We want to add a ready-to-fight combat robot to the range, for school clubs and first-time entrants in the 454 g class. It has a spinning beater drum at the front. Our dealers sell the robots and keep them running afterwards, so the weapon has to come off as one unit with a single hand tool, and we can offer other weapons later. Think 120 a year. It's a cheap product: people will break it and should be able to afford the repair.

The class limit is 454 g with the battery in, and there is no tolerance on it. The robot must fit a carry case measuring 210 x 200 x 75 mm inside. It's driven from a phone, does at least 0.5 m/s, and has to keep driving when it's flipped on its back. Arena floors have joints up to 3 mm high. A match lasts three minutes, and the drum should be up to speed within a second. Expect blows of 100 N on the nose, from below and on the sides, and an opponent of the same weight climbing on top.

It has to use the battery our dealers already stock: 11.1 V, 350 mAh, about 50 x 19 x 18 mm and 31 g, with an XT30 plug and a balance plug. Swapping it between matches must not mean taking off the weapon or opening up the whole robot. The league wants a main power cut-off that can be worked from outside whichever way up the robot lies, and a way to lock the drum outside the arena. Nothing may move until the driver arms it, and everything must stop if the phone drops out.

---

**What 454 g leaves for a body**

The class limit governs everything. Two small gear motors weigh 58 g, two 65 mm wheels with foam tyres 32 g, two weapon motors 60 g, the battery with pad and strap 32 g, and the drum, printed with a partial infill, 41 g with its axle. That is 223 g, and it leaves 231 g for the structure, board, screws and leads. The rubber tyres that such wheels are sold with weigh 16 g each against 4 g. They come off, and foam ones are glued on, because closed walls and a tough battery hatch take 16 of the 24 g that this frees.

Two more driven wheels would give better grip, but each adds 29 g of gear motor and 16 g of wheel, 90 g in all. So the robot has two wheels and slides on skids at the front.

The body is 3 mm MDF, about 148 g of it. Polycarbonate of the same thickness is 1.6 times as dense and would add 89 g. Aluminium 1 mm thick weighs 2.7 kg/m² against 2.25, which adds about 30 g and gives no thick edges to slot together. MDF is also cheap, and at 120 robots a year a laser needs no tooling. The price is brittleness.

**Driving either way up**

The body is 54 mm high, centred on 65 mm tyres, so it stands 5.5 mm clear above and below. Four rounded keys, two below and two above, reach out as far as the tyres. Screw heads underneath are countersunk. Only the soft battery strap stands out, by 1 mm, which leaves 4.5 mm to the floor, enough for the body to pass over a 3 mm joint.

The centre of mass lies an estimated 39 mm ahead of the axle, and the keys bear 96 mm ahead of it, so they carry 41% of the weight. At a friction of 0.4 they drag 0.4 × 0.41 × 4.45 = 0.73 N. The wheels give 2 × 0.02 / 0.0325 = 1.23 N at rated torque. At 200 rpm a tyre runs at π × 0.065 × 200 / 60 = 0.68 m/s.

Each 48:1 gear motor is held at three points on a printed seat, on an upright rail. The wheels run inside the side walls, which shield them from the side.

**Turning the drum without a belt**

One motor with a belt would keep blows off the motor's shaft. It would also need pulleys, a tensioner, a separate shaft and bearings inside one narrow prong. I use two 18 mm square brushed motors instead, one at each end, driving directly. Their own bushes are the drum's bearings.

The drum sweeps 50 mm. At 10,000 rpm its tips run at π × 0.05 × 10,000 / 60 = 26 m/s. I estimate 4 J stored and half a second to start, from a combined stall torque of 0.036 N m.

A square hit takes about 0.33 N s out of the drum. Over half a millisecond that is some 650 N. At a vane's end, 31 mm from the middle, one shaft takes 650 × (41.9 + 31) / 83.8 = 565 N. Its lever, from the axle's bore to the load in the bush, is about 2.2 mm. On a 3 mm shaft that gives 565 × 2.2 / 2.65 = 470 MPa, so the shaft must be hardened and fully round at that point. This is why the axle ends only 0.5 mm from the motor's boss.

The axle is 7 mm aluminium, pressed right through a printed PETG drum with three vanes 8.8 mm thick. The drum is printed on end, so that blows run along the layers, and its bore is then reamed. A set screw at each end bears on the shaft's flat, and its top also keys the drum. The same hit brings the axle close to its yield at the set screw's thread, which has to be tested.

**A weapon that slides out**

The module is a U-shaped glued shell around two pods. Each pod is a nose plate, two cradles and a motor. The square holes in the cradles take the motor's torque. The motors are bedded in silicone while the drum is clamped, so both end up in line.

The module slides in from the front over the floor's two arms, and the lid's two arms then close over it. The cradles' tongues enter slots low in the front wall, so it goes in one way up only. One M3 screw a side, from below, holds it. Hanging the module from the lid would need no such screws, but a blow from below would then pull on the lid. Here the tongues and screws pass most of it into the glued tub.

A 100 N blow under the nose lies 39.5 mm ahead of the screws. The module's top butts against the front wall 39 mm above its floor, so tipping makes a thrust there of about 100 N.

Between their arms, floor and lid reach 5 mm ahead of the front wall. There they cover the 4.5 mm bars that join the prongs, in which such a blow would make 100 × 80 / 8 / 6.75 = 148 MPa, five times what MDF bears. The lip itself sees 100 × 5 / 30 = 17 MPa if the blow spreads over 20 mm, but 100 × 5 / 14.7 = 34 MPa where a 10 mm tab of the front wall pierces its root. A packer at each arm's tip bears on the module. Without it the last 9 mm of the arm would see 100 × 9 / 24 = 38 MPa, and MDF bears about 30.

**Screws in a sheet body**

A screw tightened against a cut MDF edge splits it. Each upright panel that is screwed down therefore carries a printed PETG block with a heat-set insert. The block stands on whatever its screw clamps. Eight identical blocks hold rails, lid posts and pods.

Glued tabs and the nose plates' dry ones get 0.2 mm of play, and the others that lift out get 0.4 mm. All MDF panels are flat laser cuts, and the battery hatch is milled from glass-fibre sheet. Floor and hatch are then countersunk. Windows in most panels save weight.

**Battery, switch and board**

Reaching the battery through the lid would mean four screws and working around the board. Instead it is strapped to a hatch in the floor and drops out with it after two screws.

A pierced pack can burn, so the hatch is of 3 mm glass-fibre sheet, 7 g heavier than MDF. A 100 N blow from below makes 100 × 66 / 4 / 28.5 = 58 MPa in it, about twice what MDF bears and a fraction of what glass fibre does. It bends by about 0.7 mm, and the strap lies 4 mm below the board.

The board stands over the battery on 25 mm pillars. It carries the phone radio, four motor bridges, a 10 A fuse and a 3.3 V converter. The converter shuts off below 9.0 V, which stops all motors. The bridges pulse the drive motors down to 6 V. Each weapon motor has a resettable fuse for a jammed drum.

A screw switch behind the rear wall cuts all power. A 2.5 mm key reaches it through a 3.4 mm hole, either way up. After two turns its head meets the wall, so the screw cannot fall out.

Motor leads have keyed plugs, and each is laced through a hole near its motor. The battery's short leads are the only unfused ones. They lie low, behind a closed part of the rear wall.

**Assembly and repair**

Walls, lower keys, ledges and packers are glued to the floor. The board follows, then each rail with its motor and wheel. Pods and drum are joined and slid into the shell, and the module goes into the chassis. The lid goes on next, and the battery last.

To change the weapon, undo four lid screws, pull two motor plugs, undo two module screws and draw it out. A 2 mm hex key fits all six.

**Check against the brief**

- Mass, 454 g: estimated at 448.9 g. The 5.1 g to spare is less than sheet and bought parts scatter, since 5% of the MDF alone is 7 g, so every robot must be weighed. To be tested. Whether the 5.1 g also carries the ribs, packers, ledge and facings named below must be checked before release.
- Case: met, at 182 x 172 x 65 mm including the switch bolts' heads.
- Speed, 0.5 m/s: 0.68 m/s at the motors' rated speed; under skid drag, to be tested.
- Driving inverted: met by geometry. The body is centred on the axle, so either way up it stands 5.5 mm clear on its tyres and two keys.
- 3 mm joints: missed from a standstill. The body clears them, but the keys' 16 mm noses need 1.82 × tan(36° + 22°) = 2.9 N to climb. The tyres carry only 0.59 × 4.45 = 2.6 N and can't grip that hard. At speed, to be tested. The keys need flatter noses, with a radius worked out from the tyres' measured grip. That grip must also reach tan(25° + 15.5°) = 0.85, for the edge's slope under the tyres and the keys' drag, or the wheels will stall at the joint in their turn.
- Three minutes: 350 mAh at an assumed mean of 3 A lasts 7 minutes. To be tested.
- Drum within a second: estimated at half a second. To be tested.
- 100 N on the sides: to be tested. The side walls are closed, and the angled walls have only a slot for the lock pin. A lattice would save 9 g, but a 7 mm bar in it would see 100 × 51 / 8 / 10.6 = 60 MPa, about twice what MDF bears. A closed side wall, held above and below, sees about 100 × 48 / 4 / 72 = 17 MPa, and an angled wall at its slot 100 × 36 / 4 / 46.5 = 19 MPa. The test matters most beside the wheels, where only 3.5 mm strips of floor and lid back the wall. If they gave way, the side wall would have to bridge the floor's 76 mm window, at 100 × 76 / 4 / 72 = 26 MPa.
- 100 N on the nose and from below: missed, inverted, at the lid's 5.5 mm strips beside the wheels, which would see 100 × 69 / 8 / 8.25 = 105 MPa, at its grille's bars, with 100 × 50 / 8 / 11 = 57 MPa, and at the 4.5 mm strips behind the windows in the module's top, with 100 × 28 / 8 / 6.75 = 52 MPa. It is also missed at the floor's strips ahead of the wheels, with 100 × 29 / 8 / 8.25 = 44 MPa, at the lips of floor and lid, with 34 MPa at the front wall's tabs, and at their front corners, which reach 6 mm ahead of that wall, with 100 × 6 / 13.5 = 44 MPa in the floor and 100 × 6 / 8.7 = 69 MPa in the lid. Ribs under the lid's strips alone would only hand the blow to the 9 mm strips ahead of the wheels, so ribs and windows have to be laid out together, within the mass that is left. Each of the front wall's tabs must become two of 5 mm, with the whole row spaced at 20 mm, which brings the lips down to 100 × 5 / 22.2 = 23 MPa. Each front corner needs a packer against the module, like those at the arms' tips. The hatch needs a third ledge at its plug corner, 47 mm from the rear ledge's far end, where a blow would pull at that ledge's tab with 100 × 47 / 4.5 = 1,040 N. The model has none of these changes yet, nor the keys' flatter noses, and it must have them all before release. The rest is to be tested, above all the hatch's ledges: a blow at one of its screws pulls at that ledge's glued tab with 100 × 14 / 4.5 = 310 N.
- Opponent on top: met. The lid's weakest strip, 5.5 mm wide beside a wheel, sees 4.5 × 69 / 4 / 8.25 = 9 MPa.
- Weapon off with one tool: met once the power is off; the main switch takes its own 2.5 mm key.
- Other weapons later: the same slots, screws and plugs can take another module, but none is designed yet, and its mass has to be worked out within the 454 g.
- Stocked battery, changed on its own: met, by two screws. Its 50 mm length has 58 mm between the ledges, and its 19 mm width an opening of 26 mm.
- Cut-off either way up: met. The keyhole in the rear wall is 46 mm above the ground, or 19 mm when inverted.
- Drum lock: met, by a loose 2.5 mm steel pin, 185 mm long, that is packed with the robot. It goes right through the module, by slots in the angled walls and holes in all four cradles, and lies between two vanes. A ring at one end and a spring clip at the other are to keep it from sliding out while the robot is carried; neither is in the model yet.
- Arming and loss of signal: firmware, to be tested.
- Cheap to buy and repair: not costed. The robot and its likeliest repairs have to be priced before release.

Two more weak spots remain. When the robot is inverted, a full hit at a vane's end may crack the module's top or a nose plate. And the cradles may bruise the front wall after hard hits. Both stay open. These are cheap flat parts, though the glued front wall is the harder one to replace. The stress that the 650 N hit makes in top and nose plate has to be worked out, and the front wall needs hard facings where the cradles bear.

design.py (build123d, millimetres) builds the pieces and their assembly, and ends with product, the parts list, where each made piece names the folder of its shop programs. Its other words: bodies: what moves as one, the first standing still; joins: how the copies of a body hold; joints: a tree, each at 0 in the pose drawn; flexible: thin and springy; stops: copies that meet at the end of a range; rolls: how it runs on the floor; cables: drawn only; order: each copy with the way it comes from, and how far; show: about six seconds of the product at work; along: threaded on before the wire is fixed; in_place: wound, tied or threaded where it sits; carries: the load of its use; yearly: how many are made in a year; spec: the ratings, loads, sizes and flows of such a product; drives: what moves each axis. Part 1 of 2:

FILE: design.py
"""Modular combat robot of the 454 g class: a laser-cut MDF chassis and a slide-in beater module.

x runs across, the front is -y, and the face of the front wall is y = 0.
Heights of upright panels are measured from the axle's level.
Floor and walls are a glued tub. The top plate with its four posts is the lid, drawn down by four screws from below.
The battery drops out on a hatch in the floor, and the main switch is worked through the rear wall, either way up.
The module is a glued shell and two pods, each a nose plate, two cradles and a motor, with the drum between them.
The cradles' tongues enter the front wall, and one screw from below holds each pod and the shell to the floor.
With those two screws out, pods and drum slide forward out of the shell, and two set screws free the drum.
"""
from math import cos, radians, sin, sqrt, tan

from build123d import *


# Sheet and joints
T = 3  # MDF
PLAY = 0.2  # of a glued tab in its notch
SLIDE = 0.4  # of a tab that is lifted out by hand
FINGER = 10
CORNER = 4  # radius in windows
M3_HOLE, M2_HOLE = 3.2, 2.4
M3_FREE = 3.4  # for a screw that must find a block
SINK_D, NYLON_SINK_D = 6.7, 5.6  # heads of ISO 10642 and ISO 7046 M3, flush with the underside
LACE_HOLE = 2.4  # a motor lead is laced through it, which keeps a pull off the solder tag
WASHER_T = 0.5
FLOOR_SCREW, MODULE_SCREW, GEARBOX_SCREW = 8, 14, 30  # M3

# Screw blocks: each stands on what its screw clamps, so that no cut edge of MDF bears the tightening
BLOCK, BLOCK_H = 8, 9
BLOCK_LUG = (5, 4)  # wide and high, glued through the panel
INSERT_D, INSERT_L, INSERT_HOLE = 4, 4, 6  # heat-set insert M3, and the depth of its blind hole

# Wheels
TYRE_D = 65
TYRE_W = 25
TRACK = 139
AXLE_Y = 67
AXLE_Z = TYRE_D / 2
RIM_D = 52
SPOKES = 5
HUB_D = 10

# Chassis
WIDTH = 182
LENGTH = 113
HEIGHT = 54
INSIDE = HEIGHT - 2 * T
DECK_X = WIDTH / 2 - T  # edge of top plate and floor, between their fingers
UNDERSIDE_Z = AXLE_Z - HEIGHT / 2
FLOOR_Z = UNDERSIDE_Z + T
SIDE_FINGER = 8
TOP_FINGERS = [(21, 2 * FINGER), *[(45.5 + 18 * k, SIDE_FINGER) for k in range(4)]]  # y, length
FLOOR_FINGERS = [(10 + 17.5 * k, SIDE_FINGER) for k in range(6)]
CORNER_FINGERS = [(13, FINGER), (-7, FINGER), (-27, FINGER)]  # height, length; the lowest runs out at the floor
REAR_TABS = [0, -20, 20, -44, 44, -63.5, 63.5]
REAR_CORNER_TABS = [-83, 83]
FRONT_TABS = [-15, 15]
RAIL_X = 28.5
RAIL_TABS = [10.5 + 2 * FINGER * k for k in range(5)]
RAIL_LAST_TAB = 7.5
POST_Y, RAIL_FINGERS = RAIL_TABS[::4], RAIL_TABS[1:4]  # the first and last finger are the posts'
POST_W, POST_ARM_H = 14, 8
POST_SLOT, POST_SLOT_UP = (24, 4), 3  # for lightness
POST_TAPER = 1.5  # on each side of the foot, so that a tilted lid doesn't wedge
REAR_FOOT_Y = POST_Y[1] + (POST_W - FINGER) / 2
RAIL_Y = (24, 85)
RAIL_SCREW_Y = 60.5
BLOCK_OFF = (T + BLOCK) / 2  # from a panel's middle to its screw
FLOOR_SCREWS = [(RAIL_X + BLOCK_OFF, RAIL_SCREW_Y), (RAIL_X + BLOCK_OFF, REAR_FOOT_Y), (RAIL_X - BLOCK_OFF, POST_Y[0])]

# Top plate and floor
LIP_Y = -5  # between the arms; it covers the bar that joins the module's prongs
ARM_X = (41, 53)
ARM_TIP_Y = -46.5
ARM_HEAD_X, ARM_HEAD_Y = 57, -37
BROW_Y = -1.5
EAR_X, EAR_Y = 82, -6
WHEEL_WINDOW = (30, 69)
WHEEL_WINDOW_Y = 68
LONG_WINDOW = [(35, 23), (42, 23), (49, 30), (49, 105), (35, 105)]
FRONT_WINDOW = [(46, 9.5), (84, 9.5), (84, 24.5), (55, 24.5), (46, 15.5)]
GRILLE_SLOT = (50, 10)
GRILLE_Y, GRILLE_PITCH, GRILLE_SLOTS = 15, 17.3, 6
WHEEL_WINDOW_OUT = (TRACK + WHEEL_WINDOW[0]) / 2
FLOOR_WINDOW = [(35, 26), (42, 26), (46, 30), (WHEEL_WINDOW_OUT, 30), (WHEEL_WINDOW_OUT, 106), (40.5, 106),
                (40.5, 87), (35, 81), (35, 72), (40.5, 66), (40.5, 55), (35, 49)]  # one bay under wheel and gear motor, for lightness
FLOOR_VENT, FLOOR_VENT_Y = (30, 12), 13
LOBE, LOBE_Y = (12, 18), -4  # beside each lower arm, for the module's screw
PACKER = 10
TIP_PACKER, TIP_PACKER_AT = (14, 8), (49, -42)  # between each arm's tip and the module

# Battery hatch
HATCH_W, HATCH_Y = 26, (29, 105)
HATCH_BAY = (25, 87)  # x and y of the corner that opens under the battery's plug
HATCH_EDGE = 5  # from a screw to the edge
HATCH_SCREWS = [(0, HATCH_Y[0] + HATCH_EDGE, 0), (HATCH_EDGE - HATCH_W / 2, HATCH_Y[1] - HATCH_EDGE, -90)]  # x, y, turn of the ledge
LEDGE_H, LEDGE_TAIL, LEDGE_TAB = 7.5, 14, 9.5  # its tail lies on the floor, and its tab is glued through it

# Front wall, rear wall and rails
BAY_WINDOW, BAY_WINDOW_X = (48, 17.5), 60  # width, and height of its top edge
REAR_WINDOW, REAR_WINDOW_X = (50, 38), 59
SILL = -3  # the front wall's bay windows end here, over the slots for the cradles
SILL_WINDOWS, SILL_WINDOW_UP = [(0, 24), (-25, 18), (25, 18), (-75.5, 17), (75.5, 17)], -12.5  # x, width
SILL_WINDOW_H = 10
FRONT_SLOTS = [(0, 20), (-18, 8), (18, 8), (-27, 3), (27, 3)]  # x, width
FRONT_SLOT_H, FRONT_SLOT_UP = 16, 6.5
BAR_TONGUE, BAR_SLOT_H = 20, 4  # the module's top enters the front wall
REAR_VENTS = [((-11, 9.5), (38, 19)), ((-19, -12), (22, 14))]  # place and size; the power lamp shows in the first, and the wall is shut behind the battery's leads
CABLE_WAY = (21, 15)  # y and height at which the weapon motor's leads pass between front post and rail
RAIL_WINDOWS = [((66, 0), (22, 17)), ((34, -8), (12, 20))]  # place and size
RAIL_LACE_Y, RAIL_LACE_UP = (29.5, 35), 6.5

# Weapon module
MODULE_H = 42
MODULE_INSIDE = MODULE_H - 2 * T
MODULE_GAP = (INSIDE - MODULE_H) / 2
NOSE_Y = -46.5
NOSE_X = (40, 70.5)
PRONG_ANGLE = 22
PRONG_SIDE = -NOSE_Y / cos(radians(PRONG_ANGLE))
BAR_W = 4.5  # the bar that joins the prongs
PRONG_RIM = 6
PRONG_WINDOW_X = 53
PRONG_TABS, PRONG_TAB = [13.5, 32.5], 9.5  # along the angled wall, from its rear end
PRONG_START = 1.5
NOSE_TAB_X, NOSE_TAB = 55.5, 11.5
NOSE_FINGERS, NOSE_FINGER = [-5.5, 5.5], 6
NOSE_WINDOW, NOSE_WINDOW_UP, NOSE_WINDOW_R = (9.6, 28), -1.5, 3.5
CRADLE_X = (45, 61)
CRADLE_LACE_Y = -18.5
CRADLE_TOP = 13
CRADLE_BACK = [(0, -5), (-14, 7.5), (-25, CRADLE_TOP)]  # its tail bears on the front wall
CRADLE_TABS = [CRADLE_TOP - FINGER / 2, (FINGER - MODULE_INSIDE) / 2]
TONGUE_H, TONGUE_UP = 7, -11.5
MODULE_SCREW_AT = (CRADLE_X[1] - BLOCK_OFF, -7)
MODULE_VENT, MODULE_VENT_AT = (8, 22), (55, -29)  # under each motor
LOCK_AT = (-16.5, -9.6)  # the kit's loose lock pin, 2.5 x 185, goes right through angled walls and cradles, and lies between two vanes
LOCK_SLOT = 5  # long, since the pin crosses the angled wall aslant
TIE_AT = (-39.5, -12.5)
TIE_SPACER, TIE_SPACER_D = CRADLE_X[1] - CRADLE_X[0] - T, 5
TIE_SCREW, TIE_SCREW_L, TIE_HOLE = 2.5, 8, 2.7

# Skid keys
KEY_X, KEY_Y = 47.5, -20.5  # the lower pair
KEY_L = 41
KEY_H = UNDERSIDE_Z
KEY_R = 16
KEY_HEEL = 0.5  # the sole rises to the rear, so that it bears at its front and leaves more weight to the tyres
KEY_TANG = 34
KEY_BIT, KEY_BIT_Y = 14, -14
LEAD_IN = 0.6

# Drum
DRUM_Y = -32
DRUM_L = 62
DRUM_POSE = 17.5
VANES = 3
VANE_R, VANE_T = 24.8, 8.8
VANE_ROOT_R, VANE_TIP_R = 6, 1.2
CORE_D = 23
DRUM_EDGE = 0.5
CONE_L, CONE_D = 5, (21, 14)
DRUM_END = DRUM_L / 2 + CONE_L
AXLE_D, AXLE_L = 7, 80  # right through the drum; it ends 0.5 from each motor's bush
AXLE_CHAMFER = 0.4
AXLE_BORE, AXLE_BORE_L = 3.02, 12  # reamed for the motor's shaft
AXLE_PILOT, AXLE_PILOT_L = 2.9, 30  # drilled on, for the reamer's chips and for lightness
DRILL_POINT = AXLE_PILOT / 2 / tan(radians(59))
DRUM_PRESS, DRUM_LAND, DRUM_RELIEF = 0.05, 12, 0.4  # the drum grips the axle on a reamed land at each end
SET_SCREW, SET_SCREW_PITCH, SET_SCREW_L = 2.5, 0.45, 4  # it bears on the shaft's flat, and its top keys the drum
SET_SCREW_X, SET_SCREW_HOLE = 33.5, 2.8

# Weapon motor: square can, 18 x 18
CAN, CAN_R = 18, 4
CAN_FACE_X = 42
CAN_L, CAP_L = 21, 4  # short enough to slide out past the angled wall
CAN_BED = 0.4  # of silicone in the cradles; it sets with the drum clamped, so that both motors lie in line
CAN_BOSS_D, CAN_BOSS_H = 7, 1.5
CAN_HOLES = (12.5, 10)
SHAFT_D, SHAFT_L = 3, 12
SHAFT_FLAT, SHAFT_FLAT_L = 2.5, 6  # the shaft is fully round where it leaves the axle
CAN_TAGS = 8

# Wheel drive: TT gear motor, double-flat shaft 5.4 x 3.7
TT_W, TT_T = 22.5, 18.8
TT_BOX = (-26.3, 11.3)
TT_CAN_END, TT_CAP_END = -44.5, -50
TT_SHAFT, TT_FLAT, TT_OUT = 5.4, 3.7, 9
TT_HOLE_X, TT_HOLES = 20.5, 17.5
TT_LUG, TT_LUG_T = 14.3, 3
TT_TAGS, TT_TAG_OUT = 11, 5.5
SEAT_T, SEAT_H = 5, 24  # the gearbox lies on it with its whole rim
SEAT_RIM, SEAT_BAR, SEAT_END = 2.5, 7, 3  # its sides, front and rear
SEAT_BOSS, SEAT_PILOT = (5.6, 7), 2.3  # under the gearbox's lug
TT_X = RAIL_X + T / 2 + SEAT_T
HUB_SEAT = TT_X + TT_T + TT_OUT - (TRACK - TYRE_W) / 2  # from the rim's inner face to the shaft's end
HUB_WEB = 2

# Electrics
BOARD = (46, 68, 1.2)
BOARD_CORNER = 2
BOARD_Y = 65
PILLAR_H = 25  # the board roofs the battery and its leads
BOARD_Z = FLOOR_Z + PILLAR_H
BOARD_TOP = BOARD_Z + BOARD[2]
BOARD_HOLES = [(x, y) for y in (-30, 16) for x in (-19, 19)]
XH_PITCH, XH_OFFSET, XH_DRILL = 2.5, 0.5, 1  # JST XH
XH_H, XH_PLUGGED = 7, 9.8
XH_AT = [(7.2 * (k - 1.5), -28.5) for k in range(4)]  # right wheel, right and left weapon motor, left wheel
XT30_PITCH, XT30_DRILL = 5, 1.8  # XT30
XT30_H, XT30_PLUGGED = 9, 16
XT30_AT = (15, 28)  # on the underside, over the hatch
TERMINAL_PITCH, TERMINAL_DRILL = 5, 1.3
TERMINAL_AT = (17, -7)
PACK = (19, 50, 18)  # 3S 350 mAh; the bay has 3 to spare on each side, and room for the leads at its rear end
PACK_Y = 65
PACK_END = PACK_Y + PACK[1] / 2
PAD_T = 2
STRAP_W, STRAP_T = 10, 1
BALANCE_PLUG = (12.3, 7.5, 4.1)  # JST XH, four ways
BALANCE_AT = (3, 100)  # it lies on the hatch
PLUG_GRIP = 0.04
SWITCH = (12.7, 12.7, 6.4)
SWITCH_AT = (19, 13.5)  # x and height, inside the rear wall
SWITCH_HOLES = [(-4, 4), (4, -4)]
SWITCH_TAGS = 4.5
SWITCH_SEAT, SWITCH_HEAD_H = 3.4, 2
SWITCH_PITCH = 0.5
SWITCH_TRAVEL = SWITCH[2] - SWITCH_SEAT - SWITCH_HEAD_H  # until the head meets the wall, whose hole passes only the key
WIRE_BEND = 3.3  # radius, in diameters

OVER = Rot(180, 0, 0)
ON_BASE = (Align.CENTER, Align.CENTER, Align.MIN)
HANGING = (Align.CENTER, Align.CENTER, Align.MAX)
SIDES = (-1, 1)  # right, left


def both(x, y):
    return [(side * x, y) for side in SIDES]


def mirrored(half):
    return [*half, *[(-x, y) for x, y in reversed(half)]]


def corner_at(sketch, *places):
    return [v for v in sketch.vertices() if any(abs(v.X - x) + abs(v.Y - y) < 0.01 for x, y in places)]


def window_pair(corners):
    with BuildSketch(mode=Mode.PRIVATE) as windows:
        Polygon(*corners, align=None)
        fillet(windows.vertices(), CORNER)
        mirror(about=Plane.YZ)
    return windows.sketch


def prong_x(y, inset=0):
    """The outer face of the angled wall at y, or a line so far inside it."""
    return NOSE_X[1] + (y - NOSE_Y) * tan(radians(PRONG_ANGLE)) - inset / cos(radians(PRONG_ANGLE))


def along_prong(side, distance):
    return Vector(side * (prong_x(0) - distance * sin(radians(PRONG_ANGLE))), -distance * cos(radians(PRONG_ANGLE)))


# ---------------------------------------------------------------- chassis


def deck(fingers, rear_tabs, play, ease=0):
    """What top plate and floor share: arms, ears, fingers and windows. Its edges stand off the walls by the ease."""
    root, tip, head = (ARM_X[0], LIP_Y), (ARM_X[0], ARM_TIP_Y), (ARM_HEAD_X, ARM_TIP_Y)
    armpit, ear, ear_tip = (ARM_X[1], BROW_Y), (EAR_X, EAR_Y), (WIDTH / 2, EAR_Y)
    cheek, neck = (ARM_HEAD_X, ARM_HEAD_Y - 1), (ARM_X[1], ARM_HEAD_Y + 3)
    half = [root, tip, head, cheek, neck, armpit, (EAR_X, BROW_Y), ear, ear_tip,
            (WIDTH / 2, -ease), (DECK_X - ease, -ease), (DECK_X - ease, LENGTH)]
    with BuildSketch(mode=Mode.PRIVATE) as plate:
        Polygon(*mirrored(half), align=None)
        fillet(corner_at(plate, *mirrored([root, tip, head, cheek, neck, armpit, ear, ear_tip])), CORNER)
        for y, length in fingers:
            with Locations(both(DECK_X, y)):
                Rectangle(2 * T, length)
        with Locations([(x, LENGTH) for x in rear_tabs]):
            Rectangle(FINGER + play, 2 * (T + ease), mode=Mode.SUBTRACT)
        with Locations([(x, T / 2) for x in FRONT_TABS]):
            Rectangle(FINGER + play, T + play, mode=Mode.SUBTRACT)
        with Locations(both(TRACK / 2, WHEEL_WINDOW_Y)):
            RectangleRounded(*WHEEL_WINDOW, CORNER, mode=Mode.SUBTRACT)
        add(window_pair(FRONT_WINDOW), mode=Mode.SUBTRACT)
        with Locations([place for y in RAIL_FINGERS for place in both(RAIL_X, y)]):
            Rectangle(T + SLIDE, FINGER + SLIDE, mode=Mode.SUBTRACT)
        with Locations(both(KEY_X, KEY_Y)):
            Rectangle(T + PLAY, KEY_TANG + PLAY, mode=Mode.SUBTRACT)
    return plate.sketch


def make_top_plate():
    with BuildPart() as plate:
        with BuildSketch():
            add(deck(TOP_FINGERS, REAR_TABS + REAR_CORNER_TABS, SLIDE, SLIDE / 2))
            add(window_pair(LONG_WINDOW), mode=Mode.SUBTRACT)
            with Locations([(0, GRILLE_Y + GRILLE_PITCH * k) for k in range(GRILLE_SLOTS)]):
                RectangleRounded(*GRILLE_SLOT, CORNER, mode=Mode.SUBTRACT)
            with Locations([place for y in POST_Y for place in both(RAIL_X, y)]):
                Rectangle(T + PLAY, FINGER + PLAY, mode=Mode.SUBTRACT)
            with Locations(both(RAIL_X, LENGTH)):
                Rectangle(T + PLAY, 2 * RAIL_LAST_TAB + PLAY, mode=Mode.SUBTRACT)
        extrude(amount=T)
    return plate.part


def hatch_outline(ease=0):
    """The opening in the floor, or the hatch that lies in it with that ease all round."""
    side, front, rear = HATCH_W / 2 - ease, HATCH_Y[0] + ease, HATCH_Y[1] - ease
    bay_x, bay_y = HATCH_BAY[0] - ease, HATCH_BAY[1] + ease
    with BuildSketch(mode=Mode.PRIVATE) as outline:
        Polygon((-side, front), (side, front), (side, bay_y), (bay_x, bay_y), (bay_x, rear), (-side, rear), align=None)
        fillet(outline.vertices(), CORNER / 2)
    return outline.sketch


def floor_sinks():
    """Place and diameter of each countersink in the floor."""
    steel = [place for x, y in (*FLOOR_SCREWS, MODULE_SCREW_AT) for place in both(x, y)]
    return [(x, y, SINK_D) for x, y in steel] + [(x, BOARD_Y + y, NYLON_SINK_D) for x, y in BOARD_HOLES]


def make_floor():
    with BuildPart() as plate:
        with BuildSketch():
            add(deck([(T / 2, T), *FLOOR_FINGERS, (LENGTH - T / 2, T)], REAR_TABS, PLAY))  # front windows as in the top plate
            add(window_pair(FLOOR_WINDOW), mode=Mode.SUBTRACT)
            with Locations(both(MODULE_SCREW_AT[0], LOBE_Y)):
                RectangleRounded(*LOBE, CORNER)
            with Locations((0, FLOOR_VENT_Y)):
                RectangleRounded(*FLOOR_VENT, CORNER, mode=Mode.SUBTRACT)
            add(hatch_outline(), mode=Mode.SUBTRACT)
            with Locations([Pos(x, y) * Rot(0, 0, turn) * Pos(0, -LEDGE_TAB) for x, y, turn in HATCH_SCREWS]):
                Rectangle(BLOCK + PLAY, T + PLAY, mode=Mode.SUBTRACT)
        extrude(amount=T)
        for x, y, head in floor_sinks():
            with Locations(Pos(x, y) * OVER):
                CounterSinkHole(M3_FREE / 2, head / 2, T, 90)
    return plate.part


def make_battery_hatch():
    with BuildPart() as hatch:
        with BuildSketch():
            add(hatch_outline(SLIDE / 2))
            with Locations(both(HATCH_W / 2, PACK_Y)):
                RectangleRounded(HATCH_W - PACK[0], STRAP_W + 2, 1, mode=Mode.SUBTRACT)  # for the strap; milled with a 2 mm cutter
        extrude(amount=T)
        with Locations([Pos(x, y) * OVER for x, y, _ in HATCH_SCREWS]):
            CounterSinkHole(M3_FREE / 2, SINK_D / 2, T, 90)
    return hatch.part


def make_hatch_ledge():
    """Glued on the floor, it reaches over the opening; the hatch is screwed up against it."""
    with BuildPart() as ledge:
        with BuildSketch(Plane.YZ):
            Polygon((-LEDGE_TAIL, 0), (BLOCK / 2, 0), (BLOCK / 2, LEDGE_H), (-BLOCK / 2, LEDGE_H), (-LEDGE_TAIL, T / 2), align=None)
            with Locations((-LEDGE_TAB, 0)):
                Rectangle(T, T - PLAY, align=(Align.CENTER, Align.MAX))
        extrude(amount=BLOCK / 2, both=True)
        chamfer(ledge.edges().group_by(Axis.Z)[0], LEAD_IN / 2)
        Cylinder(INSERT_D / 2, INSERT_HOLE, align=ON_BASE, mode=Mode.SUBTRACT)
    return ledge.part


def make_screw_block():
    with BuildPart() as block:
        Box(BLOCK, BLOCK, BLOCK_H, align=ON_BASE)
        with Locations((BLOCK_OFF, 0, BLOCK_H)):
            Box(T, *BLOCK_LUG, align=HANGING)
        chamfer(block.edges().group_by(Axis.X)[-1], LEAD_IN / 2)
        Cylinder(INSERT_D / 2, INSERT_HOLE, align=ON_BASE, mode=Mode.SUBTRACT)
    return block.part


def lug_window(y, foot=-INSIDE / 2):
    """For the lug of a screw block that stands level with the panel's foot."""
    with BuildSketch(mode=Mode.PRIVATE) as window, Locations((y, foot + BLOCK_H - BLOCK_LUG[1] / 2)):
        Rectangle(BLOCK_LUG[0] + PLAY, BLOCK_LUG[1] + PLAY)
    return window.sketch


def make_packer():
    """Glued on the floor, it fills the gap that the module's screw crosses."""
    with BuildPart() as packer:
        with BuildSketch():
            RectangleRounded(PACKER, PACKER, CORNER / 2)
            Circle(M3_FREE / 2, mode=Mode.SUBTRACT)
        extrude(amount=MODULE_GAP)
    return packer.part


def make_tip_packer():
    """Glued on an arm's tip, it passes a blow there into the module."""
    with BuildPart() as packer:
        with BuildSketch():
            RectangleRounded(*TIP_PACKER, CORNER / 2)
        extrude(amount=MODULE_GAP)
    return packer.part


def make_side_wall():
    with BuildPart() as wall:
        with BuildSketch():
            Rectangle(LENGTH, HEIGHT, align=(Align.MIN, Align.CENTER))
            for fingers, edge, play in ((TOP_FINGERS, HEIGHT / 2, SLIDE), (FLOOR_FINGERS, -HEIGHT / 2, PLAY)):
                for y, length in fingers:
                    with Locations((y, edge)):
                        Rectangle(length + play, 2 * T, mode=Mode.SUBTRACT)
            for up, length in CORNER_FINGERS:
                with Locations((0, up), (LENGTH, up)):
                    Rectangle(2 * T, length + PLAY, mode=Mode.SUBTRACT)
        extrude(amount=T)
    return wall.part


def cross_wall(top_tabs, floor_tabs):
    """What front and rear wall share: the outline with its fingers."""
    with BuildSketch(mode=Mode.PRIVATE) as wall:
        Rectangle(2 * DECK_X, INSIDE)
        for up, length in CORNER_FINGERS:
            with Locations((0, up)):
                Rectangle(WIDTH, length)
        Rectangle(WIDTH, INSIDE, mode=Mode.INTERSECT)
        with Locations([(x, INSIDE / 2) for x in top_tabs], [(x, -INSIDE / 2) for x in floor_tabs]):
            Rectangle(FINGER, 2 * T)
    return wall.sketch


def make_front_wall():
    with BuildPart() as wall:
        with BuildSketch():
            add(cross_wall(FRONT_TABS, FRONT_TABS))
            with Locations(both(BAY_WINDOW_X, SILL)):
                RectangleRounded(BAY_WINDOW[0], BAY_WINDOW[1] - SILL, CORNER, align=(Align.CENTER, Align.MIN), mode=Mode.SUBTRACT)
            for openings, height, up in ((FRONT_SLOTS, FRONT_SLOT_H, FRONT_SLOT_UP), (SILL_WINDOWS, SILL_WINDOW_H, SILL_WINDOW_UP)):
                for x, width in openings:
                    with Locations((x, up)):
                        RectangleRounded(width, height, min(CORNER, width / 3), mode=Mode.SUBTRACT)
            with Locations((0, (MODULE_INSIDE - SLIDE) / 2)):
                Rectangle(BAR_TONGUE + SLIDE, BAR_SLOT_H, align=(Align.CENTER, Align.MIN), mode=Mode.SUBTRACT)
            with Locations([place for x in CRADLE_X for place in both(x, TONGUE_UP)]):
                Rectangle(T + SLIDE, TONGUE_H + SLIDE, mode=Mode.SUBTRACT)  # low down only: the module enters one way up
        extrude(amount=T)
    return wall.part


def make_rear_wall():
    with BuildPart() as wall:
        with BuildSketch():
            add(cross_wall(REAR_TABS + REAR_CORNER_TABS, REAR_TABS))
            with Locations(both(REAR_WINDOW_X, 0)):
                RectangleRounded(*REAR_WINDOW, CORNER, mode=Mode.SUBTRACT)
            for place, size in REAR_VENTS:
                with Locations(place):
                    RectangleRounded(*size, CORNER, mode=Mode.SUBTRACT)
            with Locations(SWITCH_AT):
                Circle(M3_FREE / 2, mode=Mode.SUBTRACT)  # passes the 2.5 mm key
                with Locations(SWITCH_HOLES):
                    Circle(M2_HOLE / 2, mode=Mode.SUBTRACT)
        extrude(amount=T)
    return wall.part


def make_rail():
    with BuildPart() as rail:
        with BuildSketch() as outline:
            with Locations((sum(RAIL_Y) / 2, 0)):
                Rectangle(RAIL_Y[1] - RAIL_Y[0], INSIDE)
            with Locations([(y, 0) for y in RAIL_FINGERS]):
                Rectangle(FINGER, HEIGHT)
            chamfer([v for v in outline.vertices() if abs(v.Y) > HEIGHT / 2 - LEAD_IN or v.X < RAIL_Y[0] + LEAD_IN or v.X > RAIL_Y[1] - LEAD_IN], LEAD_IN)
            add(lug_window(RAIL_SCREW_Y), mode=Mode.SUBTRACT)
            for place, size in RAIL_WINDOWS:
                with Locations(place):
                    RectangleRounded(*size, CORNER, mode=Mode.SUBTRACT)
            with Locations([(AXLE_Y - TT_HOLE_X, side * TT_HOLES / 2) for side in SIDES]):
                Circle(M3_HOLE / 2, mode=Mode.SUBTRACT)
            with Locations([(y, RAIL_LACE_UP) for y in RAIL_LACE_Y]):
                Circle(LACE_HOLE / 2, mode=Mode.SUBTRACT)
        extrude(amount=T)
    return rail.part


def make_gearbox_seat():
    """Glued to the rail. The gearbox lies on its rim and is held at three points, so that the wheel can neither toe nor lean."""
    front, rear = -TT_HOLE_X - SEAT_BAR / 2, TT_BOX[1]
    lug_height = SEAT_T + (TT_T - TT_LUG_T) / 2
    with BuildPart() as seat:
        with BuildSketch():
            with Locations(((front + rear) / 2, 0)):
                RectangleRounded(rear - front, SEAT_H, CORNER)
            with Locations((front + SEAT_BAR, 0)):
                RectangleRounded(rear - front - SEAT_BAR - SEAT_END, SEAT_H - 2 * SEAT_RIM, CORNER, align=(Align.MIN, Align.CENTER), mode=Mode.SUBTRACT)
            with Locations((rear, 0)):
                Rectangle(SEAT_BOSS[0], SEAT_BOSS[1])
            with Locations([(-TT_HOLE_X, side * TT_HOLES / 2) for side in SIDES]):
                Circle(M3_HOLE / 2, mode=Mode.SUBTRACT)
        extrude(amount=SEAT_T)
        with Locations((TT_LUG, 0)):
            Box(*SEAT_BOSS, lug_height, align=ON_BASE)
        with Locations((TT_LUG, 0, lug_height)):
            CounterSinkHole(SEAT_PILOT / 2, SEAT_PILOT / 2 + LEAD_IN / 2, lug_height, 90)
    return seat.part


def post(finger_y, foot_y):
    """It hangs from the top plate by a glued finger, and the block at its tapered foot is screwed down onto the floor."""
    top, foot = POST_W / 2, POST_W / 2 - POST_TAPER
    with BuildSketch(mode=Mode.PRIVATE) as outline:
        Polygon((foot_y - foot, -INSIDE / 2), (foot_y + foot, -INSIDE / 2), (foot_y + top, INSIDE / 2), (foot_y - top, INSIDE / 2), align=None)
        with Locations((finger_y, INSIDE / 2)):
            Rectangle(FINGER, T, align=(Align.CENTER, Align.MIN))
        chamfer(outline.vertices().group_by(Axis.Y)[0] + outline.vertices().group_by(Axis.Y)[-1], LEAD_IN)
        add(lug_window(foot_y), mode=Mode.SUBTRACT)
        with Locations((foot_y, POST_SLOT_UP)):
            SlotOverall(*POST_SLOT, rotation=90, mode=Mode.SUBTRACT)
    return outline.sketch


def make_front_post():
    with BuildPart() as front_post:
        with BuildSketch():
            add(post(POST_Y[0], POST_Y[0]))
        extrude(amount=T)
    return front_post.part


def make_rear_post():
    with BuildPart() as rear_post:
        with BuildSketch():
            add(post(POST_Y[1], REAR_FOOT_Y))
            with Locations((POST_Y[1], INSIDE / 2)):
                Rectangle(LENGTH - T - SLIDE - POST_Y[1], POST_ARM_H, align=(Align.MIN, Align.MAX))
            with Locations((LENGTH, INSIDE / 2)):
                Rectangle(RAIL_LAST_TAB, T, align=(Align.MAX, Align.MIN))
        extrude(amount=T)
    return rear_post.part


def make_skid_key():
    """Glued in an arm up to its shoulders. Its tang bears on the module; the lower bits guide the module in, and the upper ones lock its top."""
    run = sqrt(KEY_R**2 - (KEY_R - KEY_H) ** 2)
    with BuildPart() as key:
        with BuildSketch() as outline:
            with BuildLine():
                RadiusArc((-KEY_L / 2, 0), (run - KEY_L / 2, KEY_H), KEY_R)
                Line((run - KEY_L / 2, KEY_H), (KEY_L / 2 - run, KEY_H - KEY_HEEL))
                RadiusArc((KEY_L / 2 - run, KEY_H - KEY_HEEL), (KEY_L / 2, 0), KEY_R)
                Line((KEY_L / 2, 0), (-KEY_L / 2, 0))
            make_face()
            Rectangle(KEY_TANG, T + MODULE_GAP, align=(Align.CENTER, Align.MAX))
            chamfer(outline.vertices().group_by(Axis.Y)[0], LEAD_IN)
            with Locations((KEY_BIT_Y - KEY_Y, 0)):
                Rectangle(KEY_BIT, 2 * T + MODULE_GAP - SLIDE, align=(Align.CENTER, Align.MAX))
            chamfer(outline.vertices().group_by(Axis.Y)[0], LEAD_IN)
        extrude(amount=T)
    return key.part


# ---------------------------------------------------------------- weapon module


def module_plate():
    """The U that the module's top and floor share."""
    with BuildSketch(mode=Mode.PRIVATE) as plate:
        Polygon(*mirrored([(NOSE_X[0], -BAR_W), (NOSE_X[0], NOSE_Y), (NOSE_X[1], NOSE_Y), (prong_x(0), 0)]), align=None)
        with Locations(both(NOSE_TAB_X, NOSE_Y)):
            Rectangle(NOSE_TAB + PLAY, 2 * T, mode=Mode.SUBTRACT)
        for side in SIDES:
            with Locations([along_prong(side, at) for at in PRONG_TABS]):
                Rectangle(2 * T, PRONG_TAB + PLAY, rotation=-side * PRONG_ANGLE, mode=Mode.SUBTRACT)
        with Locations(both(KEY_X, KEY_BIT_Y)):
            Rectangle(T + SLIDE, KEY_BIT + SLIDE, mode=Mode.SUBTRACT)
    return plate.sketch


def make_module_top():
    front, rear = NOSE_Y + PRONG_RIM, -BAR_W
    with BuildPart() as plate:
        with BuildSketch() as outline:
            add(module_plate())
            Rectangle(BAR_TONGUE, 2 * T)
            chamfer(outline.vertices().group_by(Axis.Y)[-1], LEAD_IN)
            add(window_pair([(PRONG_WINDOW_X, front), (prong_x(front, PRONG_RIM), front), (prong_x(rear, PRONG_RIM), rear), (PRONG_WINDOW_X, rear)]), mode=Mode.SUBTRACT)
        extrude(amount=T)
    return plate.part


def make_module_floor():
    with BuildPart() as plate:
        with BuildSketch() as outline:
            add(module_plate())
            with Locations(both(KEY_X, KEY_BIT_Y)):
                Rectangle(T + SLIDE, -KEY_BIT_Y, align=(Align.CENTER, Align.MIN), mode=Mode.SUBTRACT)  # open to the rear
            chamfer(corner_at(outline, *[place for side in SIDES for place in both(KEY_X + side * (T + SLIDE) / 2, 0)]), LEAD_IN)
            with Locations(both(*MODULE_SCREW_AT)):
                Circle(M3_FREE / 2, mode=Mode.SUBTRACT)
            with Locations(both(*MODULE_VENT_AT)):
                SlotOverall(MODULE_VENT[1], MODULE_VENT[0], rotation=90, mode=Mode.SUBTRACT)
        extrude(amount=T)
    return plate.part


def make_angled_wall():
    lock_along = -LOCK_AT[0] / cos(radians(PRONG_ANGLE)) + T / 2 * tan(radians(PRONG_ANGLE))  # where the pin crosses the wall's middle
    with BuildPart() as wall:
        with BuildSketch():
            with Locations((PRONG_START, 0)):
                Rectangle(PRONG_SIDE - PRONG_START, MODULE_INSIDE, align=(Align.MIN, Align.CENTER))
            with Locations([(at, 0) for at in PRONG_TABS]):
                Rectangle(PRONG_TAB, MODULE_H)
            with Locations([(PRONG_SIDE, up) for up in NOSE_FINGERS]):
                Rectangle(2 * T, NOSE_FINGER + PLAY, mode=Mode.SUBTRACT)
            with Locations((lock_along, LOCK_AT[1])):
                SlotOverall(LOCK_SLOT, M3_HOLE, mode=Mode.SUBTRACT)
        extrude(amount=T)
    return wall.part


def make_nose_plate():
    with BuildPart() as plate:
        with BuildSketch():
            with Locations((NOSE_X[0], 0)):
                Rectangle(NOSE_X[1] - NOSE_X[0] - T, MODULE_INSIDE, align=(Align.MIN, Align.CENTER))
            with Locations([(NOSE_X[1] - T, up) for up in NOSE_FINGERS]):
                Rectangle(2 * T, NOSE_FINGER)
            with Locations((NOSE_TAB_X, 0)):
                Rectangle(NOSE_TAB, MODULE_H)
            with Locations([(x, up) for x in CRADLE_X for up in CRADLE_TABS]):
                Rectangle(T + PLAY, FINGER + PLAY, mode=Mode.SUBTRACT)
            with Locations((CRADLE_X[1], -MODULE_H / 2)):
                Rectangle(T + PLAY, 2 * T, mode=Mode.SUBTRACT)  # the outer slot runs out through the tab
            with Locations((sum(CRADLE_X) / 2, NOSE_WINDOW_UP)):
                RectangleRounded(*NOSE_WINDOW, NOSE_WINDOW_R, mode=Mode.SUBTRACT)
        extrude(amount=T)
    return plate.part


def make_motor_cradle():
    """It stands loose on the module's floor. Its tongue and tail pass a blow straight into the front wall."""
    front, foot = NOSE_Y + T, -MODULE_INSIDE / 2
    with BuildPart() as cradle:
        with BuildSketch() as outline:
            Polygon((front, foot), (0, foot), *CRADLE_BACK, (front, CRADLE_TOP), align=None)
            with Locations([(front, up) for up in CRADLE_TABS]):
                Rectangle(2 * T, FINGER)
            with Locations((0, TONGUE_UP)):
                Rectangle(2 * (T + LEAD_IN), TONGUE_H)
            chamfer(outline.vertices().group_by(Axis.X)[-1], LEAD_IN)
            with Locations((DRUM_Y, 0)):
                RectangleRounded(CAN + CAN_BED, CAN + CAN_BED, CAN_R, mode=Mode.SUBTRACT)  # the flats take the torque
            add(lug_window(MODULE_SCREW_AT[1], foot), mode=Mode.SUBTRACT)
            with Locations(TIE_AT):
                Circle(TIE_HOLE / 2, mode=Mode.SUBTRACT)
            with Locations(LOCK_AT):
                Circle(M3_HOLE / 2, mode=Mode.SUBTRACT)
            with Locations((CRADLE_LACE_Y, 0)), GridLocations(0, CAN_TAGS, 1, 2):
                Circle(LACE_HOLE / 2, mode=Mode.SUBTRACT)
        extrude(amount=T)
    return cradle.part


DRUM_ENDS = [Location(), OVER]  # the two set screws point opposite ways, and balance each other


def make_drum():
    bore = AXLE_D - DRUM_PRESS
    with BuildPart() as drum:
        with BuildSketch(Plane.XY.offset(-DRUM_L / 2)) as section:
            Circle(CORE_D / 2)
            with PolarLocations(VANE_R / 2, VANES):
                Rectangle(VANE_R, VANE_T)
            fillet([v for v in section.vertices() if abs(Vector(v).length - CORE_D / 2) < 0.01], VANE_ROOT_R)
            fillet([v for v in section.vertices() if Vector(v).length > VANE_R], VANE_TIP_R)
        extrude(amount=DRUM_L)
        chamfer(drum.edges().filter_by(Plane.XY), DRUM_EDGE)
        with Locations(DRUM_ENDS):
            with Locations((0, 0, DRUM_L / 2)):
                Cone(CONE_D[0] / 2, CONE_D[1] / 2, CONE_L, align=ON_BASE)
            with Locations((0, 0, DRUM_END)):
                CounterSinkHole(bore / 2, bore / 2 + LEAD_IN / 2, DRUM_END, 90)
            with Locations(Location((0, 0, SET_SCREW_X), (-90, 0, 0))):
                Cylinder(SET_SCREW_HOLE / 2, CORE_D / 2, align=ON_BASE, mode=Mode.SUBTRACT)
        Cylinder((AXLE_D + DRUM_RELIEF) / 2, 2 * (DRUM_END - DRUM_LAND), mode=Mode.SUBTRACT)
    return drum.part


def make_drum_axle():
    with BuildPart() as axle:
        Cylinder(AXLE_D / 2, AXLE_L)
        chamfer(axle.edges().filter_by(GeomType.CIRCLE), AXLE_CHAMFER)
        with Locations(DRUM_ENDS):
            with Locations((0, 0, AXLE_L / 2)):
                CounterSinkHole(AXLE_BORE / 2, AXLE_BORE / 2 + LEAD_IN / 2, AXLE_BORE_L, 90)
                Cylinder(AXLE_PILOT / 2, AXLE_PILOT_L, align=HANGING, mode=Mode.SUBTRACT)
            with Locations((0, 0, AXLE_L / 2 - AXLE_PILOT_L)):
                Cone(0, AXLE_PILOT / 2, DRILL_POINT, align=HANGING, mode=Mode.SUBTRACT)
            with Locations(Location((0, 0, SET_SCREW_X), (-90, 0, 0))):
                Cylinder(SET_SCREW / 2, AXLE_D, align=ON_BASE, mode=Mode.SUBTRACT)
    return axle.part


# ---------------------------------------------------------------- board and pads


def make_control_board():
    with BuildPart() as board:
        with BuildSketch():
            RectangleRounded(BOARD[0], BOARD[1], BOARD_CORNER)
            with Locations(BOARD_HOLES):
                Circle(M3_HOLE / 2, mode=Mode.SUBTRACT)
            with Locations([(x - XH_OFFSET, y) for x, y in XH_AT]), GridLocations(0, XH_PITCH, 1, 2):
                Circle(XH_DRILL / 2, mode=Mode.SUBTRACT)
            with Locations(XT30_AT), GridLocations(0, XT30_PITCH, 1, 2):
                Circle(XT30_DRILL / 2, mode=Mode.SUBTRACT)
            with Locations(TERMINAL_AT), GridLocations(TERMINAL_PITCH, 0, 2, 1):
                Circle(TERMINAL_DRILL / 2, mode=Mode.SUBTRACT)
        extrude(amount=BOARD[2])
    return board.part


def make_battery_pad():
    with BuildPart() as pad:
        with BuildSketch():
            RectangleRounded(PACK[0], PACK[1], 2)
        extrude(amount=PAD_T)
    return pad.part


# ---------------------------------------------------------------- bought units


def make_weapon_motor():
    with BuildPart() as motor:
        with BuildSketch():
            RectangleRounded(CAN, CAN, CAN_R)
        extrude(amount=-CAN_L - CAP_L)
        fillet(motor.edges().group_by(Axis.Z)[-1], 0.8)
        with BuildSketch(Plane.XY.offset(-CAN_L)):
            Rectangle(2 * CAN, 2 * CAN)
            RectangleRounded(CAN - 0.6, CAN - 0.6, CAN_R, mode=Mode.SUBTRACT)
        extrude(amount=-CAP_L, mode=Mode.SUBTRACT)  # end cap
        Cylinder(CAN_BOSS_D / 2, CAN_BOSS_H, align=ON_BASE)
        with Locations([(CAN / 2 + 1, side * CAN_TAGS / 2, -CAN_L - CAP_L / 2) for side in SIDES]):
            Box(3, 2, 0.4)  # solder tags; plus is the one on +y
        with Locations(both(CAN_HOLES[0] / 2, 0), [(0, side * CAN_HOLES[1] / 2) for side in SIDES]):
            Cylinder(0.9, 2, align=HANGING, mode=Mode.SUBTRACT)
        with Locations((0, 0, CAN_BOSS_H)):
            Cylinder(SHAFT_D / 2 + 0.02, CAN_L + CAP_L + CAN_BOSS_H, align=HANGING, mode=Mode.SUBTRACT)
    return motor.part


def make_weapon_rotor():
    with BuildPart() as rotor:
        with Locations((0, 0, SHAFT_L)):
            Cylinder(SHAFT_D / 2, SHAFT_L + CAN_L + CAP_L - 0.2, align=HANGING)
        chamfer(rotor.edges().group_by(Axis.Z)[-1], 0.3)
        with Locations((0, SHAFT_FLAT - SHAFT_D / 2, SHAFT_L)):
            Box(SHAFT_D, SHAFT_D, SHAFT_FLAT_L, align=(Align.CENTER, Align.MIN, Align.MAX), mode=Mode.SUBTRACT)
    return rotor.part


def make_gearbox():
    with BuildPart() as box:
        with Locations((sum(TT_BOX) / 2, 0)):
            Box(TT_BOX[1] - TT_BOX[0], TT_W, TT_T, align=ON_BASE)
        fillet(box.edges().filter_by(Axis.Z).group_by(Axis.X)[-1], 5)
        fillet(box.edges().filter_by(Axis.Z).group_by(Axis.X)[0], 1.5)
        chamfer(box.edges().group_by(Axis.Z)[-1] + box.edges().group_by(Axis.Z)[0], 0.5)
        with BuildSketch(Plane.XY.offset(TT_T / 2)):
            with Locations((TT_LUG - 3, 0)):
                SlotCenterToCenter(6, 5.4)
        extrude(amount=TT_LUG_T / 2, both=True)  # front lug
        with Locations((0, 0, TT_T)):
            Cylinder(4.5, 0.8)
        with Locations((-11, 0)):
            Cylinder(2, 2, align=HANGING)  # locating peg
        with Locations([(-16, side * TT_W / 2, TT_T / 2) for side in SIDES]):
            Box(2, 1.6, 3)  # hooks for the motor's band
        with Locations((TT_LUG, 0), *[(-TT_HOLE_X, side * TT_HOLES / 2) for side in SIDES]):
            Cylinder(1.55, TT_T, align=ON_BASE, mode=Mode.SUBTRACT)
        Cylinder(TT_SHAFT / 2 + 0.1, 3 * TT_T, mode=Mode.SUBTRACT)
    return box.part


def motor_130(start):
    """The section of a size 130 motor, so far along the gear motor."""
    with BuildSketch(Plane.YZ.offset(start).shift_origin((start, 0, TT_T / 2)), mode=Mode.PRIVATE) as section:
        Circle(10.1)
        Rectangle(21, 15.1, mode=Mode.INTERSECT)
    return section.sketch


def make_drive_motor():
    with BuildPart() as can:
        extrude(motor_130(TT_BOX[0]), amount=TT_CAN_END - TT_BOX[0])
    return can.part


def make_drive_motor_cap():
    with BuildPart() as cap:
        extrude(motor_130(TT_CAN_END), amount=TT_CAP_END - TT_CAN_END)
        fillet(cap.edges().group_by(Axis.X)[0], 0.8)
        with Locations(Location((TT_CAP_END, 0, TT_T / 2), (0, -90, 0))):
            Cylinder(4.2, 2.5, align=ON_BASE)  # rear bearing
            Cylinder(1, 3, align=ON_BASE)
        with Locations([(TT_CAP_END, side * TT_TAGS / 2, TT_T / 2 - TT_TAG_OUT) for side in SIDES]):
            Box(6, 4, 3, mode=Mode.SUBTRACT)  # pockets of the brush arms
        with Locations([((TT_CAN_END + TT_CAP_END) / 2, side * TT_TAGS / 3, TT_T / 2 + TT_TAG_OUT + 2) for side in SIDES]):
            Box(3, 3.5, 3, mode=Mode.SUBTRACT)  # vents over the brushes
        with Locations([(TT_CAP_END - 1, side * TT_TAGS / 2, TT_T / 2 + TT_TAG_OUT) for side in SIDES]):
            Box(3, 2.2, 0.4)  # solder tags
    return cap.part


def make_drive_motor_band():
    with BuildPart() as band:
        with BuildSketch(Plane.XY.offset(TT_T / 2)):
            with Locations((TT_CAP_END - 0.8, 0)):
                Rectangle(-13.2 - TT_CAP_END, TT_W + 1.8, align=(Align.MIN, Align.CENTER))
            with Locations((TT_CAP_END, 0)):
                Rectangle(-TT_CAP_END, TT_W + 0.2, align=(Align.MIN, Align.CENTER), mode=Mode.SUBTRACT)
        extrude(amount=2.7, both=True)
        with Locations(Location((TT_CAP_END, 0, TT_T / 2), (0, -90, 0))):
            Cylinder(5.1, 0.8, align=ON_BASE)
            Cylinder(4.25, 0.8, align=ON_BASE, mode=Mode.SUBTRACT)
        with Locations((-16, 0, TT_T / 2)):
            Box(2.1, TT_W + 4, 3.2, mode=Mode.SUBTRACT)
    return band.part


def make_drive_shaft():
    with BuildPart() as shaft:
        Cylinder(TT_SHAFT / 2, TT_T + 0.5, align=ON_BASE)
        with BuildSketch():
            Circle(TT_SHAFT / 2)
            Rectangle(TT_FLAT, TT_SHAFT, mode=Mode.INTERSECT)
        extrude(amount=TT_T + TT_OUT)
        with Locations((0, 0, TT_T + TT_OUT)):
            Cylinder(0.85, 7, align=HANGING, mode=Mode.SUBTRACT)
    return shaft.part


def make_wheel_hub():
    bore, face = RIM_D / 2 - 2, TYRE_W - 1.5
    with BuildPart() as hub:
        with BuildSketch(Plane.XZ):
            Polygon((bore, 0), (RIM_D / 2, 0), (RIM_D / 2, TYRE_W), (bore, TYRE_W), align=None)
            Polygon((0, HUB_SEAT - 8), (HUB_D / 2, HUB_SEAT - 8), (HUB_D / 2, face - 5), (HUB_D - 1, face - 5), (HUB_D - 1, face), (0, face), align=None)
        revolve(axis=Axis.Z)
        with BuildSketch(Plane.XY.offset(face - 1)):
            with PolarLocations((HUB_D + bore - 2) / 2, SPOKES):
                Trapezoid(9.5, bore - HUB_D + 4, 82, rotation=-90)
        extrude(amount=-3)
        with BuildSketch(Plane.XY.offset(HUB_SEAT)):
            Circle(TT_SHAFT / 2)
            Rectangle(TT_FLAT, TT_SHAFT, mode=Mode.INTERSECT)
        extrude(amount=-8, mode=Mode.SUBTRACT)  # TT double-flat bore
        with Locations((0, 0, HUB_SEAT - 8)):
            Cone(TT_SHAFT / 2 + 0.4, TT_SHAFT / 2 - LEAD_IN, 1, align=ON_BASE, mode=Mode.SUBTRACT)
        with Locations((0, 0, face)):
            CounterBoreHole(M2_HOLE / 2, 2.8, face - HUB_SEAT - HUB_WEB, face - HUB_SEAT)
    return hub.part


def make_tyre():
    with BuildPart() as tyre:
        with BuildSketch(Plane.XZ) as section:
            with Locations((RIM_D / 2, 0)):
                Rectangle((TYRE_D - RIM_D) / 2, TYRE_W, align=(Align.MIN, Align.CENTER))
                fillet(section.vertices().group_by(Axis.X)[-1], 1)
        revolve(axis=Axis.Z)
    return tyre.part


def make_battery():
    with BuildPart() as pack:
        Box(*PACK, align=ON_BASE)
        fillet(pack.edges(), 2)
    return pack.part


def make_balance_plug():
    with BuildPart() as plug:
        Box(*BALANCE_PLUG, align=ON_BASE)
        with Locations((0, 0, BALANCE_PLUG[2])), GridLocations(XH_PITCH, 0, 4, 1):
            Box(1.2, 3, 1, mode=Mode.SUBTRACT)
    return plug.part


def make_battery_strap():
    with BuildPart() as strap:
        with BuildSketch(Plane.XZ):
            Rectangle(PACK[0], T + PAD_T + PACK[2], align=(Align.CENTER, Align.MIN))
            offset(amount=STRAP_T)
            Rectangle(PACK[0], T + PAD_T + PACK[2], align=(Align.CENTER, Align.MIN), mode=Mode.SUBTRACT)
        extrude(amount=STRAP_W / 2, both=True)
    return strap.part


def make_switch():
    with BuildPart() as switch:
        Box(*SWITCH, align=ON_BASE)
        with Locations([(SWITCH[0] / 2 + 2, side * SWITCH_TAGS / 2, SWITCH_SEAT) for side in SIDES]):
            Box(5, 2.5, 0.5)  # solder tags
        with Locations(SWITCH_HOLES):
            Cylinder(1.1, SWITCH[2], align=ON_BASE, mode=Mode.SUBTRACT)
        with Locations((0, 0, SWITCH[2])):
            CounterBoreHole(1.5, 3, SWITCH[2] - SWITCH_SEAT)
    return switch.part

def make_switch_screw():
    with BuildPart() as screw:
        Cylinder(2.75, SWITCH_HEAD_H, align=ON_BASE)
        Cylinder(1.5, SWITCH_SEAT, align=HANGING)
        with BuildSketch(Plane.XY.offset(SWITCH_HEAD_H)):
            RegularPolygon(1.25, 6, major_radius=False)
        extrude(amount=-1.5, mode=Mode.SUBTRACT)
    return screw.part


def make_motor_socket():
    with BuildPart() as socket:
        Box(5.8, 7.4, XH_H, align=ON_BASE)
        with Locations((0, 0, 2)):
            Box(4.2, 5.8, XH_H, align=ON_BASE, mode=Mode.SUBTRACT)
            Box(3, 1.6, XH_H, align=(Align.MIN, Align.CENTER, Align.MIN), mode=Mode.SUBTRACT)  # keyway
        with Locations((-XH_OFFSET, 0)), GridLocations(0, XH_PITCH, 1, 2):
            Cylinder(0.45, 3.4, align=HANGING)
    return socket.part


def make_motor_plug():
    with BuildPart() as plug:
        with Locations((0, 0, 2)):
            Box(4.2 + PLUG_GRIP, 5.8 + PLUG_GRIP, XH_H - 2, align=ON_BASE)
            Box(2.8, 1.4, XH_H - 2, align=(Align.MIN, Align.CENTER, Align.MIN))  # key
        with Locations((0, 0, XH_H)):
            Box(4.2, 7.2, XH_PLUGGED - XH_H, align=ON_BASE)
    return plug.part


def xt30_section(width, length):
    """Round at one end and square at the other, so that it mates one way only."""
    with BuildSketch(mode=Mode.PRIVATE) as section:
        SlotOverall(length, width, rotation=90)
        Rectangle(width, length / 2, align=(Align.CENTER, Align.MAX))
    return section.sketch


def make_battery_socket():
    with BuildPart() as socket:
        extrude(xt30_section(5.2, 10.2), amount=XT30_H)
        extrude(xt30_section(4, 9).moved(Pos(0, 0, 3)), amount=XT30_H, mode=Mode.SUBTRACT)
        with GridLocations(0, XT30_PITCH, 1, 2):
            Cylinder(0.8, 3, align=HANGING)
    return socket.part


def make_battery_plug():
    with BuildPart() as plug:
        extrude(xt30_section(4 + PLUG_GRIP, 9 + PLUG_GRIP).moved(Pos(0, 0, 3)), amount=XT30_H - 3)
        extrude(xt30_section(5.2, 10.2).moved(Pos(0, 0, XT30_H)), amount=XT30_PLUGGED - XT30_H)
    return plug.part


def make_terminal_block():
    with BuildPart() as block:
        with BuildSketch(Plane.YZ):
            Polygon((-4, 0), (3.6, 0), (3.6, 6.4), (3.2, 10), (-2.6, 10), (-4, 6.4), align=None)
        extrude(amount=TERMINAL_PITCH, both=True)
        with GridLocations(TERMINAL_PITCH, 0, 2, 1):
            with Locations((0, -4, 3.6)):
                Box(2.6, 8, 3.2, mode=Mode.SUBTRACT)  # the wire's way in
            with Locations((0, 0, 10)):
                Cylinder(1.9, 1.8, align=HANGING, mode=Mode.SUBTRACT)
                Box(3.6, 0.6, 2.6, align=HANGING, mode=Mode.SUBTRACT)  # clamp screw
            Cylinder(0.5, 3.8, align=HANGING)
    return block.part


# ---------------------------------------------------------------- standard parts


def make_pan_screw(d, length, head_d, head_h):
    with BuildPart() as screw:
        Cylinder(head_d / 2, head_h, align=ON_BASE)
        fillet(screw.edges().group_by(Axis.Z)[-1], head_h / 2)
        Cylinder(d / 2, length, align=HANGING)
        with Locations((0, 0, head_h)), PolarLocations(0, 2, angular_range=180):
            Box(head_d / 2, d / 5, head_h, mode=Mode.SUBTRACT)
    return screw.part


def make_sunk_screw(d, length, head_d):
    with BuildPart() as screw:
        Cone(d / 2, head_d / 2, (head_d - d) / 2, align=HANGING)
        Cylinder(d / 2, length, align=HANGING)
        with BuildSketch():
            RegularPolygon(d / 3, 6, major_radius=False)
        extrude(amount=-d / 2, mode=Mode.SUBTRACT)
    return screw.part


def make_nut(d, flats, height, collar=0):
    with BuildPart() as nut:
        with BuildSketch():
            RegularPolygon(flats / 2, 6, major_radius=False)
        extrude(amount=height)
        if collar:
            Cylinder(flats / 2 - 0.15, height + collar, align=ON_BASE)
        Hole(d / 2)
    return nut.part


def make_sleeve(bore, d, length):
    with BuildPart() as sleeve:
        Cylinder(d / 2, length, align=ON_BASE)
        Hole(bore / 2)
    return sleeve.part


def make_insert():
    with BuildPart() as insert:
        Cylinder(INSERT_D / 2, INSERT_L, align=HANGING)
        Hole(1.5)
    return insert.part


def make_set_screw():
    with BuildPart() as screw:
        Cylinder(SET_SCREW / 2, SET_SCREW_L, align=HANGING)
        chamfer(screw.edges().group_by(Axis.Z)[0], 0.3)
        with BuildSketch():
            RegularPolygon(0.65, 6, major_radius=False)
        extrude(amount=-1.5, mode=Mode.SUBTRACT)
    return screw.part


# ---------------------------------------------------------------- places


def outward(side, x, y, up=0):
    """Local z points away from the middle, local x to the rear."""
    return Plane((side * x, y, AXLE_Z + up), (0, 1, 0), (side, 0, 0)).location


def inward(side, x, y, up=0):
    return Plane((side * x, y, AXLE_Z + up), (0, 1, 0), (-side, 0, 0)).location


def lengthwise(x):
    """An upright panel along y, whose middle is at x."""
    return Plane((x - T / 2, 0, AXLE_Z), (0, 1, 0), (1, 0, 0)).location


def crosswise(y, side=1):
    """An upright panel along x, whose middle is at y."""
    return Plane((0, y + side * T / 2, AXLE_Z), (side, 0, 0), (0, -side, 0)).location


def on_prong(side):
    start = along_prong(side, 0)
    way = (along_prong(side, 1) - start).normalized()
    plane = Plane(start + Vector(0, 0, AXLE_Z), way, way.cross(Vector(0, 0, 1)))
    return plane.offset(-T if side < 0 else 0).location


def in_arm(side, up):
    return Plane((side * KEY_X - up * T / 2, KEY_Y, AXLE_Z + up * HEIGHT / 2), (0, 1, 0), (up, 0, 0)).location


def on_drum_axis(side, x):
    """Local z points away from the middle, local x along the front vane."""
    return Plane((side * x, DRUM_Y, AXLE_Z), (0, -cos(radians(DRUM_POSE)), -sin(radians(DRUM_POSE))), (side, 0, 0)).location


def on_board(x, y):
    return Pos(x, BOARD_Y + y, BOARD_TOP)


def beside_panel(x, y, z, panel_x):
    """A screw block's two places, right and left, with its lug toward the panel."""
    return [Pos(side * x, y, z) * Rot(0, 0, 0 if side * (panel_x - x) > 0 else 180) for side in SIDES]


GEARBOX_BOLTS = [(side, AXLE_Y - TT_HOLE_X, up * TT_HOLES / 2) for side in SIDES for up in SIDES]
BLOCKS = [*[place for x, y in FLOOR_SCREWS for place in beside_panel(x, y, FLOOR_Z, RAIL_X)],  # rails, rear posts, front posts
          *beside_panel(*MODULE_SCREW_AT, AXLE_Z - MODULE_INSIDE / 2, CRADLE_X[1])]  # pods
LEDGES = [Pos(x, y, FLOOR_Z) * Rot(0, 0, turn) for x, y, turn in HATCH_SCREWS]
TIE_FACES = (CRADLE_X[0] - T / 2, CRADLE_X[1] + T / 2)
UNDER_BOARD = Pos(XT30_AT[0], BOARD_Y + XT30_AT[1], BOARD_Z) * Rot(0, 180, 0)
ON_REAR_WALL = Plane((SWITCH_AT[0], LENGTH - T - SWITCH[2], AXLE_Z + SWITCH_AT[1]), (0, 0, -1), (0, 1, 0)).location  # the screw faces the wall, the tags point down

if __name__ == "__main__":
    side_wall, rail, skid_key = make_side_wall(), make_rail(), make_skid_key()
    front_post, rear_post, packer, tip_packer = make_front_post(), make_rear_post(), make_packer(), make_tip_packer()
    screw_block, hatch_ledge, gearbox_seat, insert = make_screw_block(), make_hatch_ledge(), make_gearbox_seat(), make_insert()
    angled_wall, nose_plate, cradle = make_angled_wall(), make_nose_plate(), make_motor_cradle()
    set_screw, weapon_motor, weapon_rotor = make_set_screw(), make_weapon_motor(), make_weapon_rotor()
    gearbox, drive_motor, drive_cap, drive_band, drive_shaft = make_gearbox(), make_drive_motor(), make_drive_motor_cap(), make_drive_motor_band(), make_drive_shaft()
    hub, tyre, motor_socket, motor_plug = make_wheel_hub(), make_tyre(), make_motor_socket(), make_motor_plug()
    floor_screw, module_screw, pillar_screw = make_sunk_screw(3, FLOOR_SCREW, SINK_D), make_sunk_screw(3, MODULE_SCREW, SINK_D), make_sunk_screw(3, 10, NYLON_SINK_D)
    gearbox_screw, board_screw = (make_pan_screw(3, length, 5.6, 2.4) for length in (GEARBOX_SCREW, 10))
    tie_screw, tie_washer, tie_spacer = make_pan_screw(TIE_SCREW, TIE_SCREW_L, 5, 2.1), make_sleeve(2.7, 6, WASHER_T), make_sleeve(TIE_SCREW, TIE_SPACER_D, TIE_SPACER)
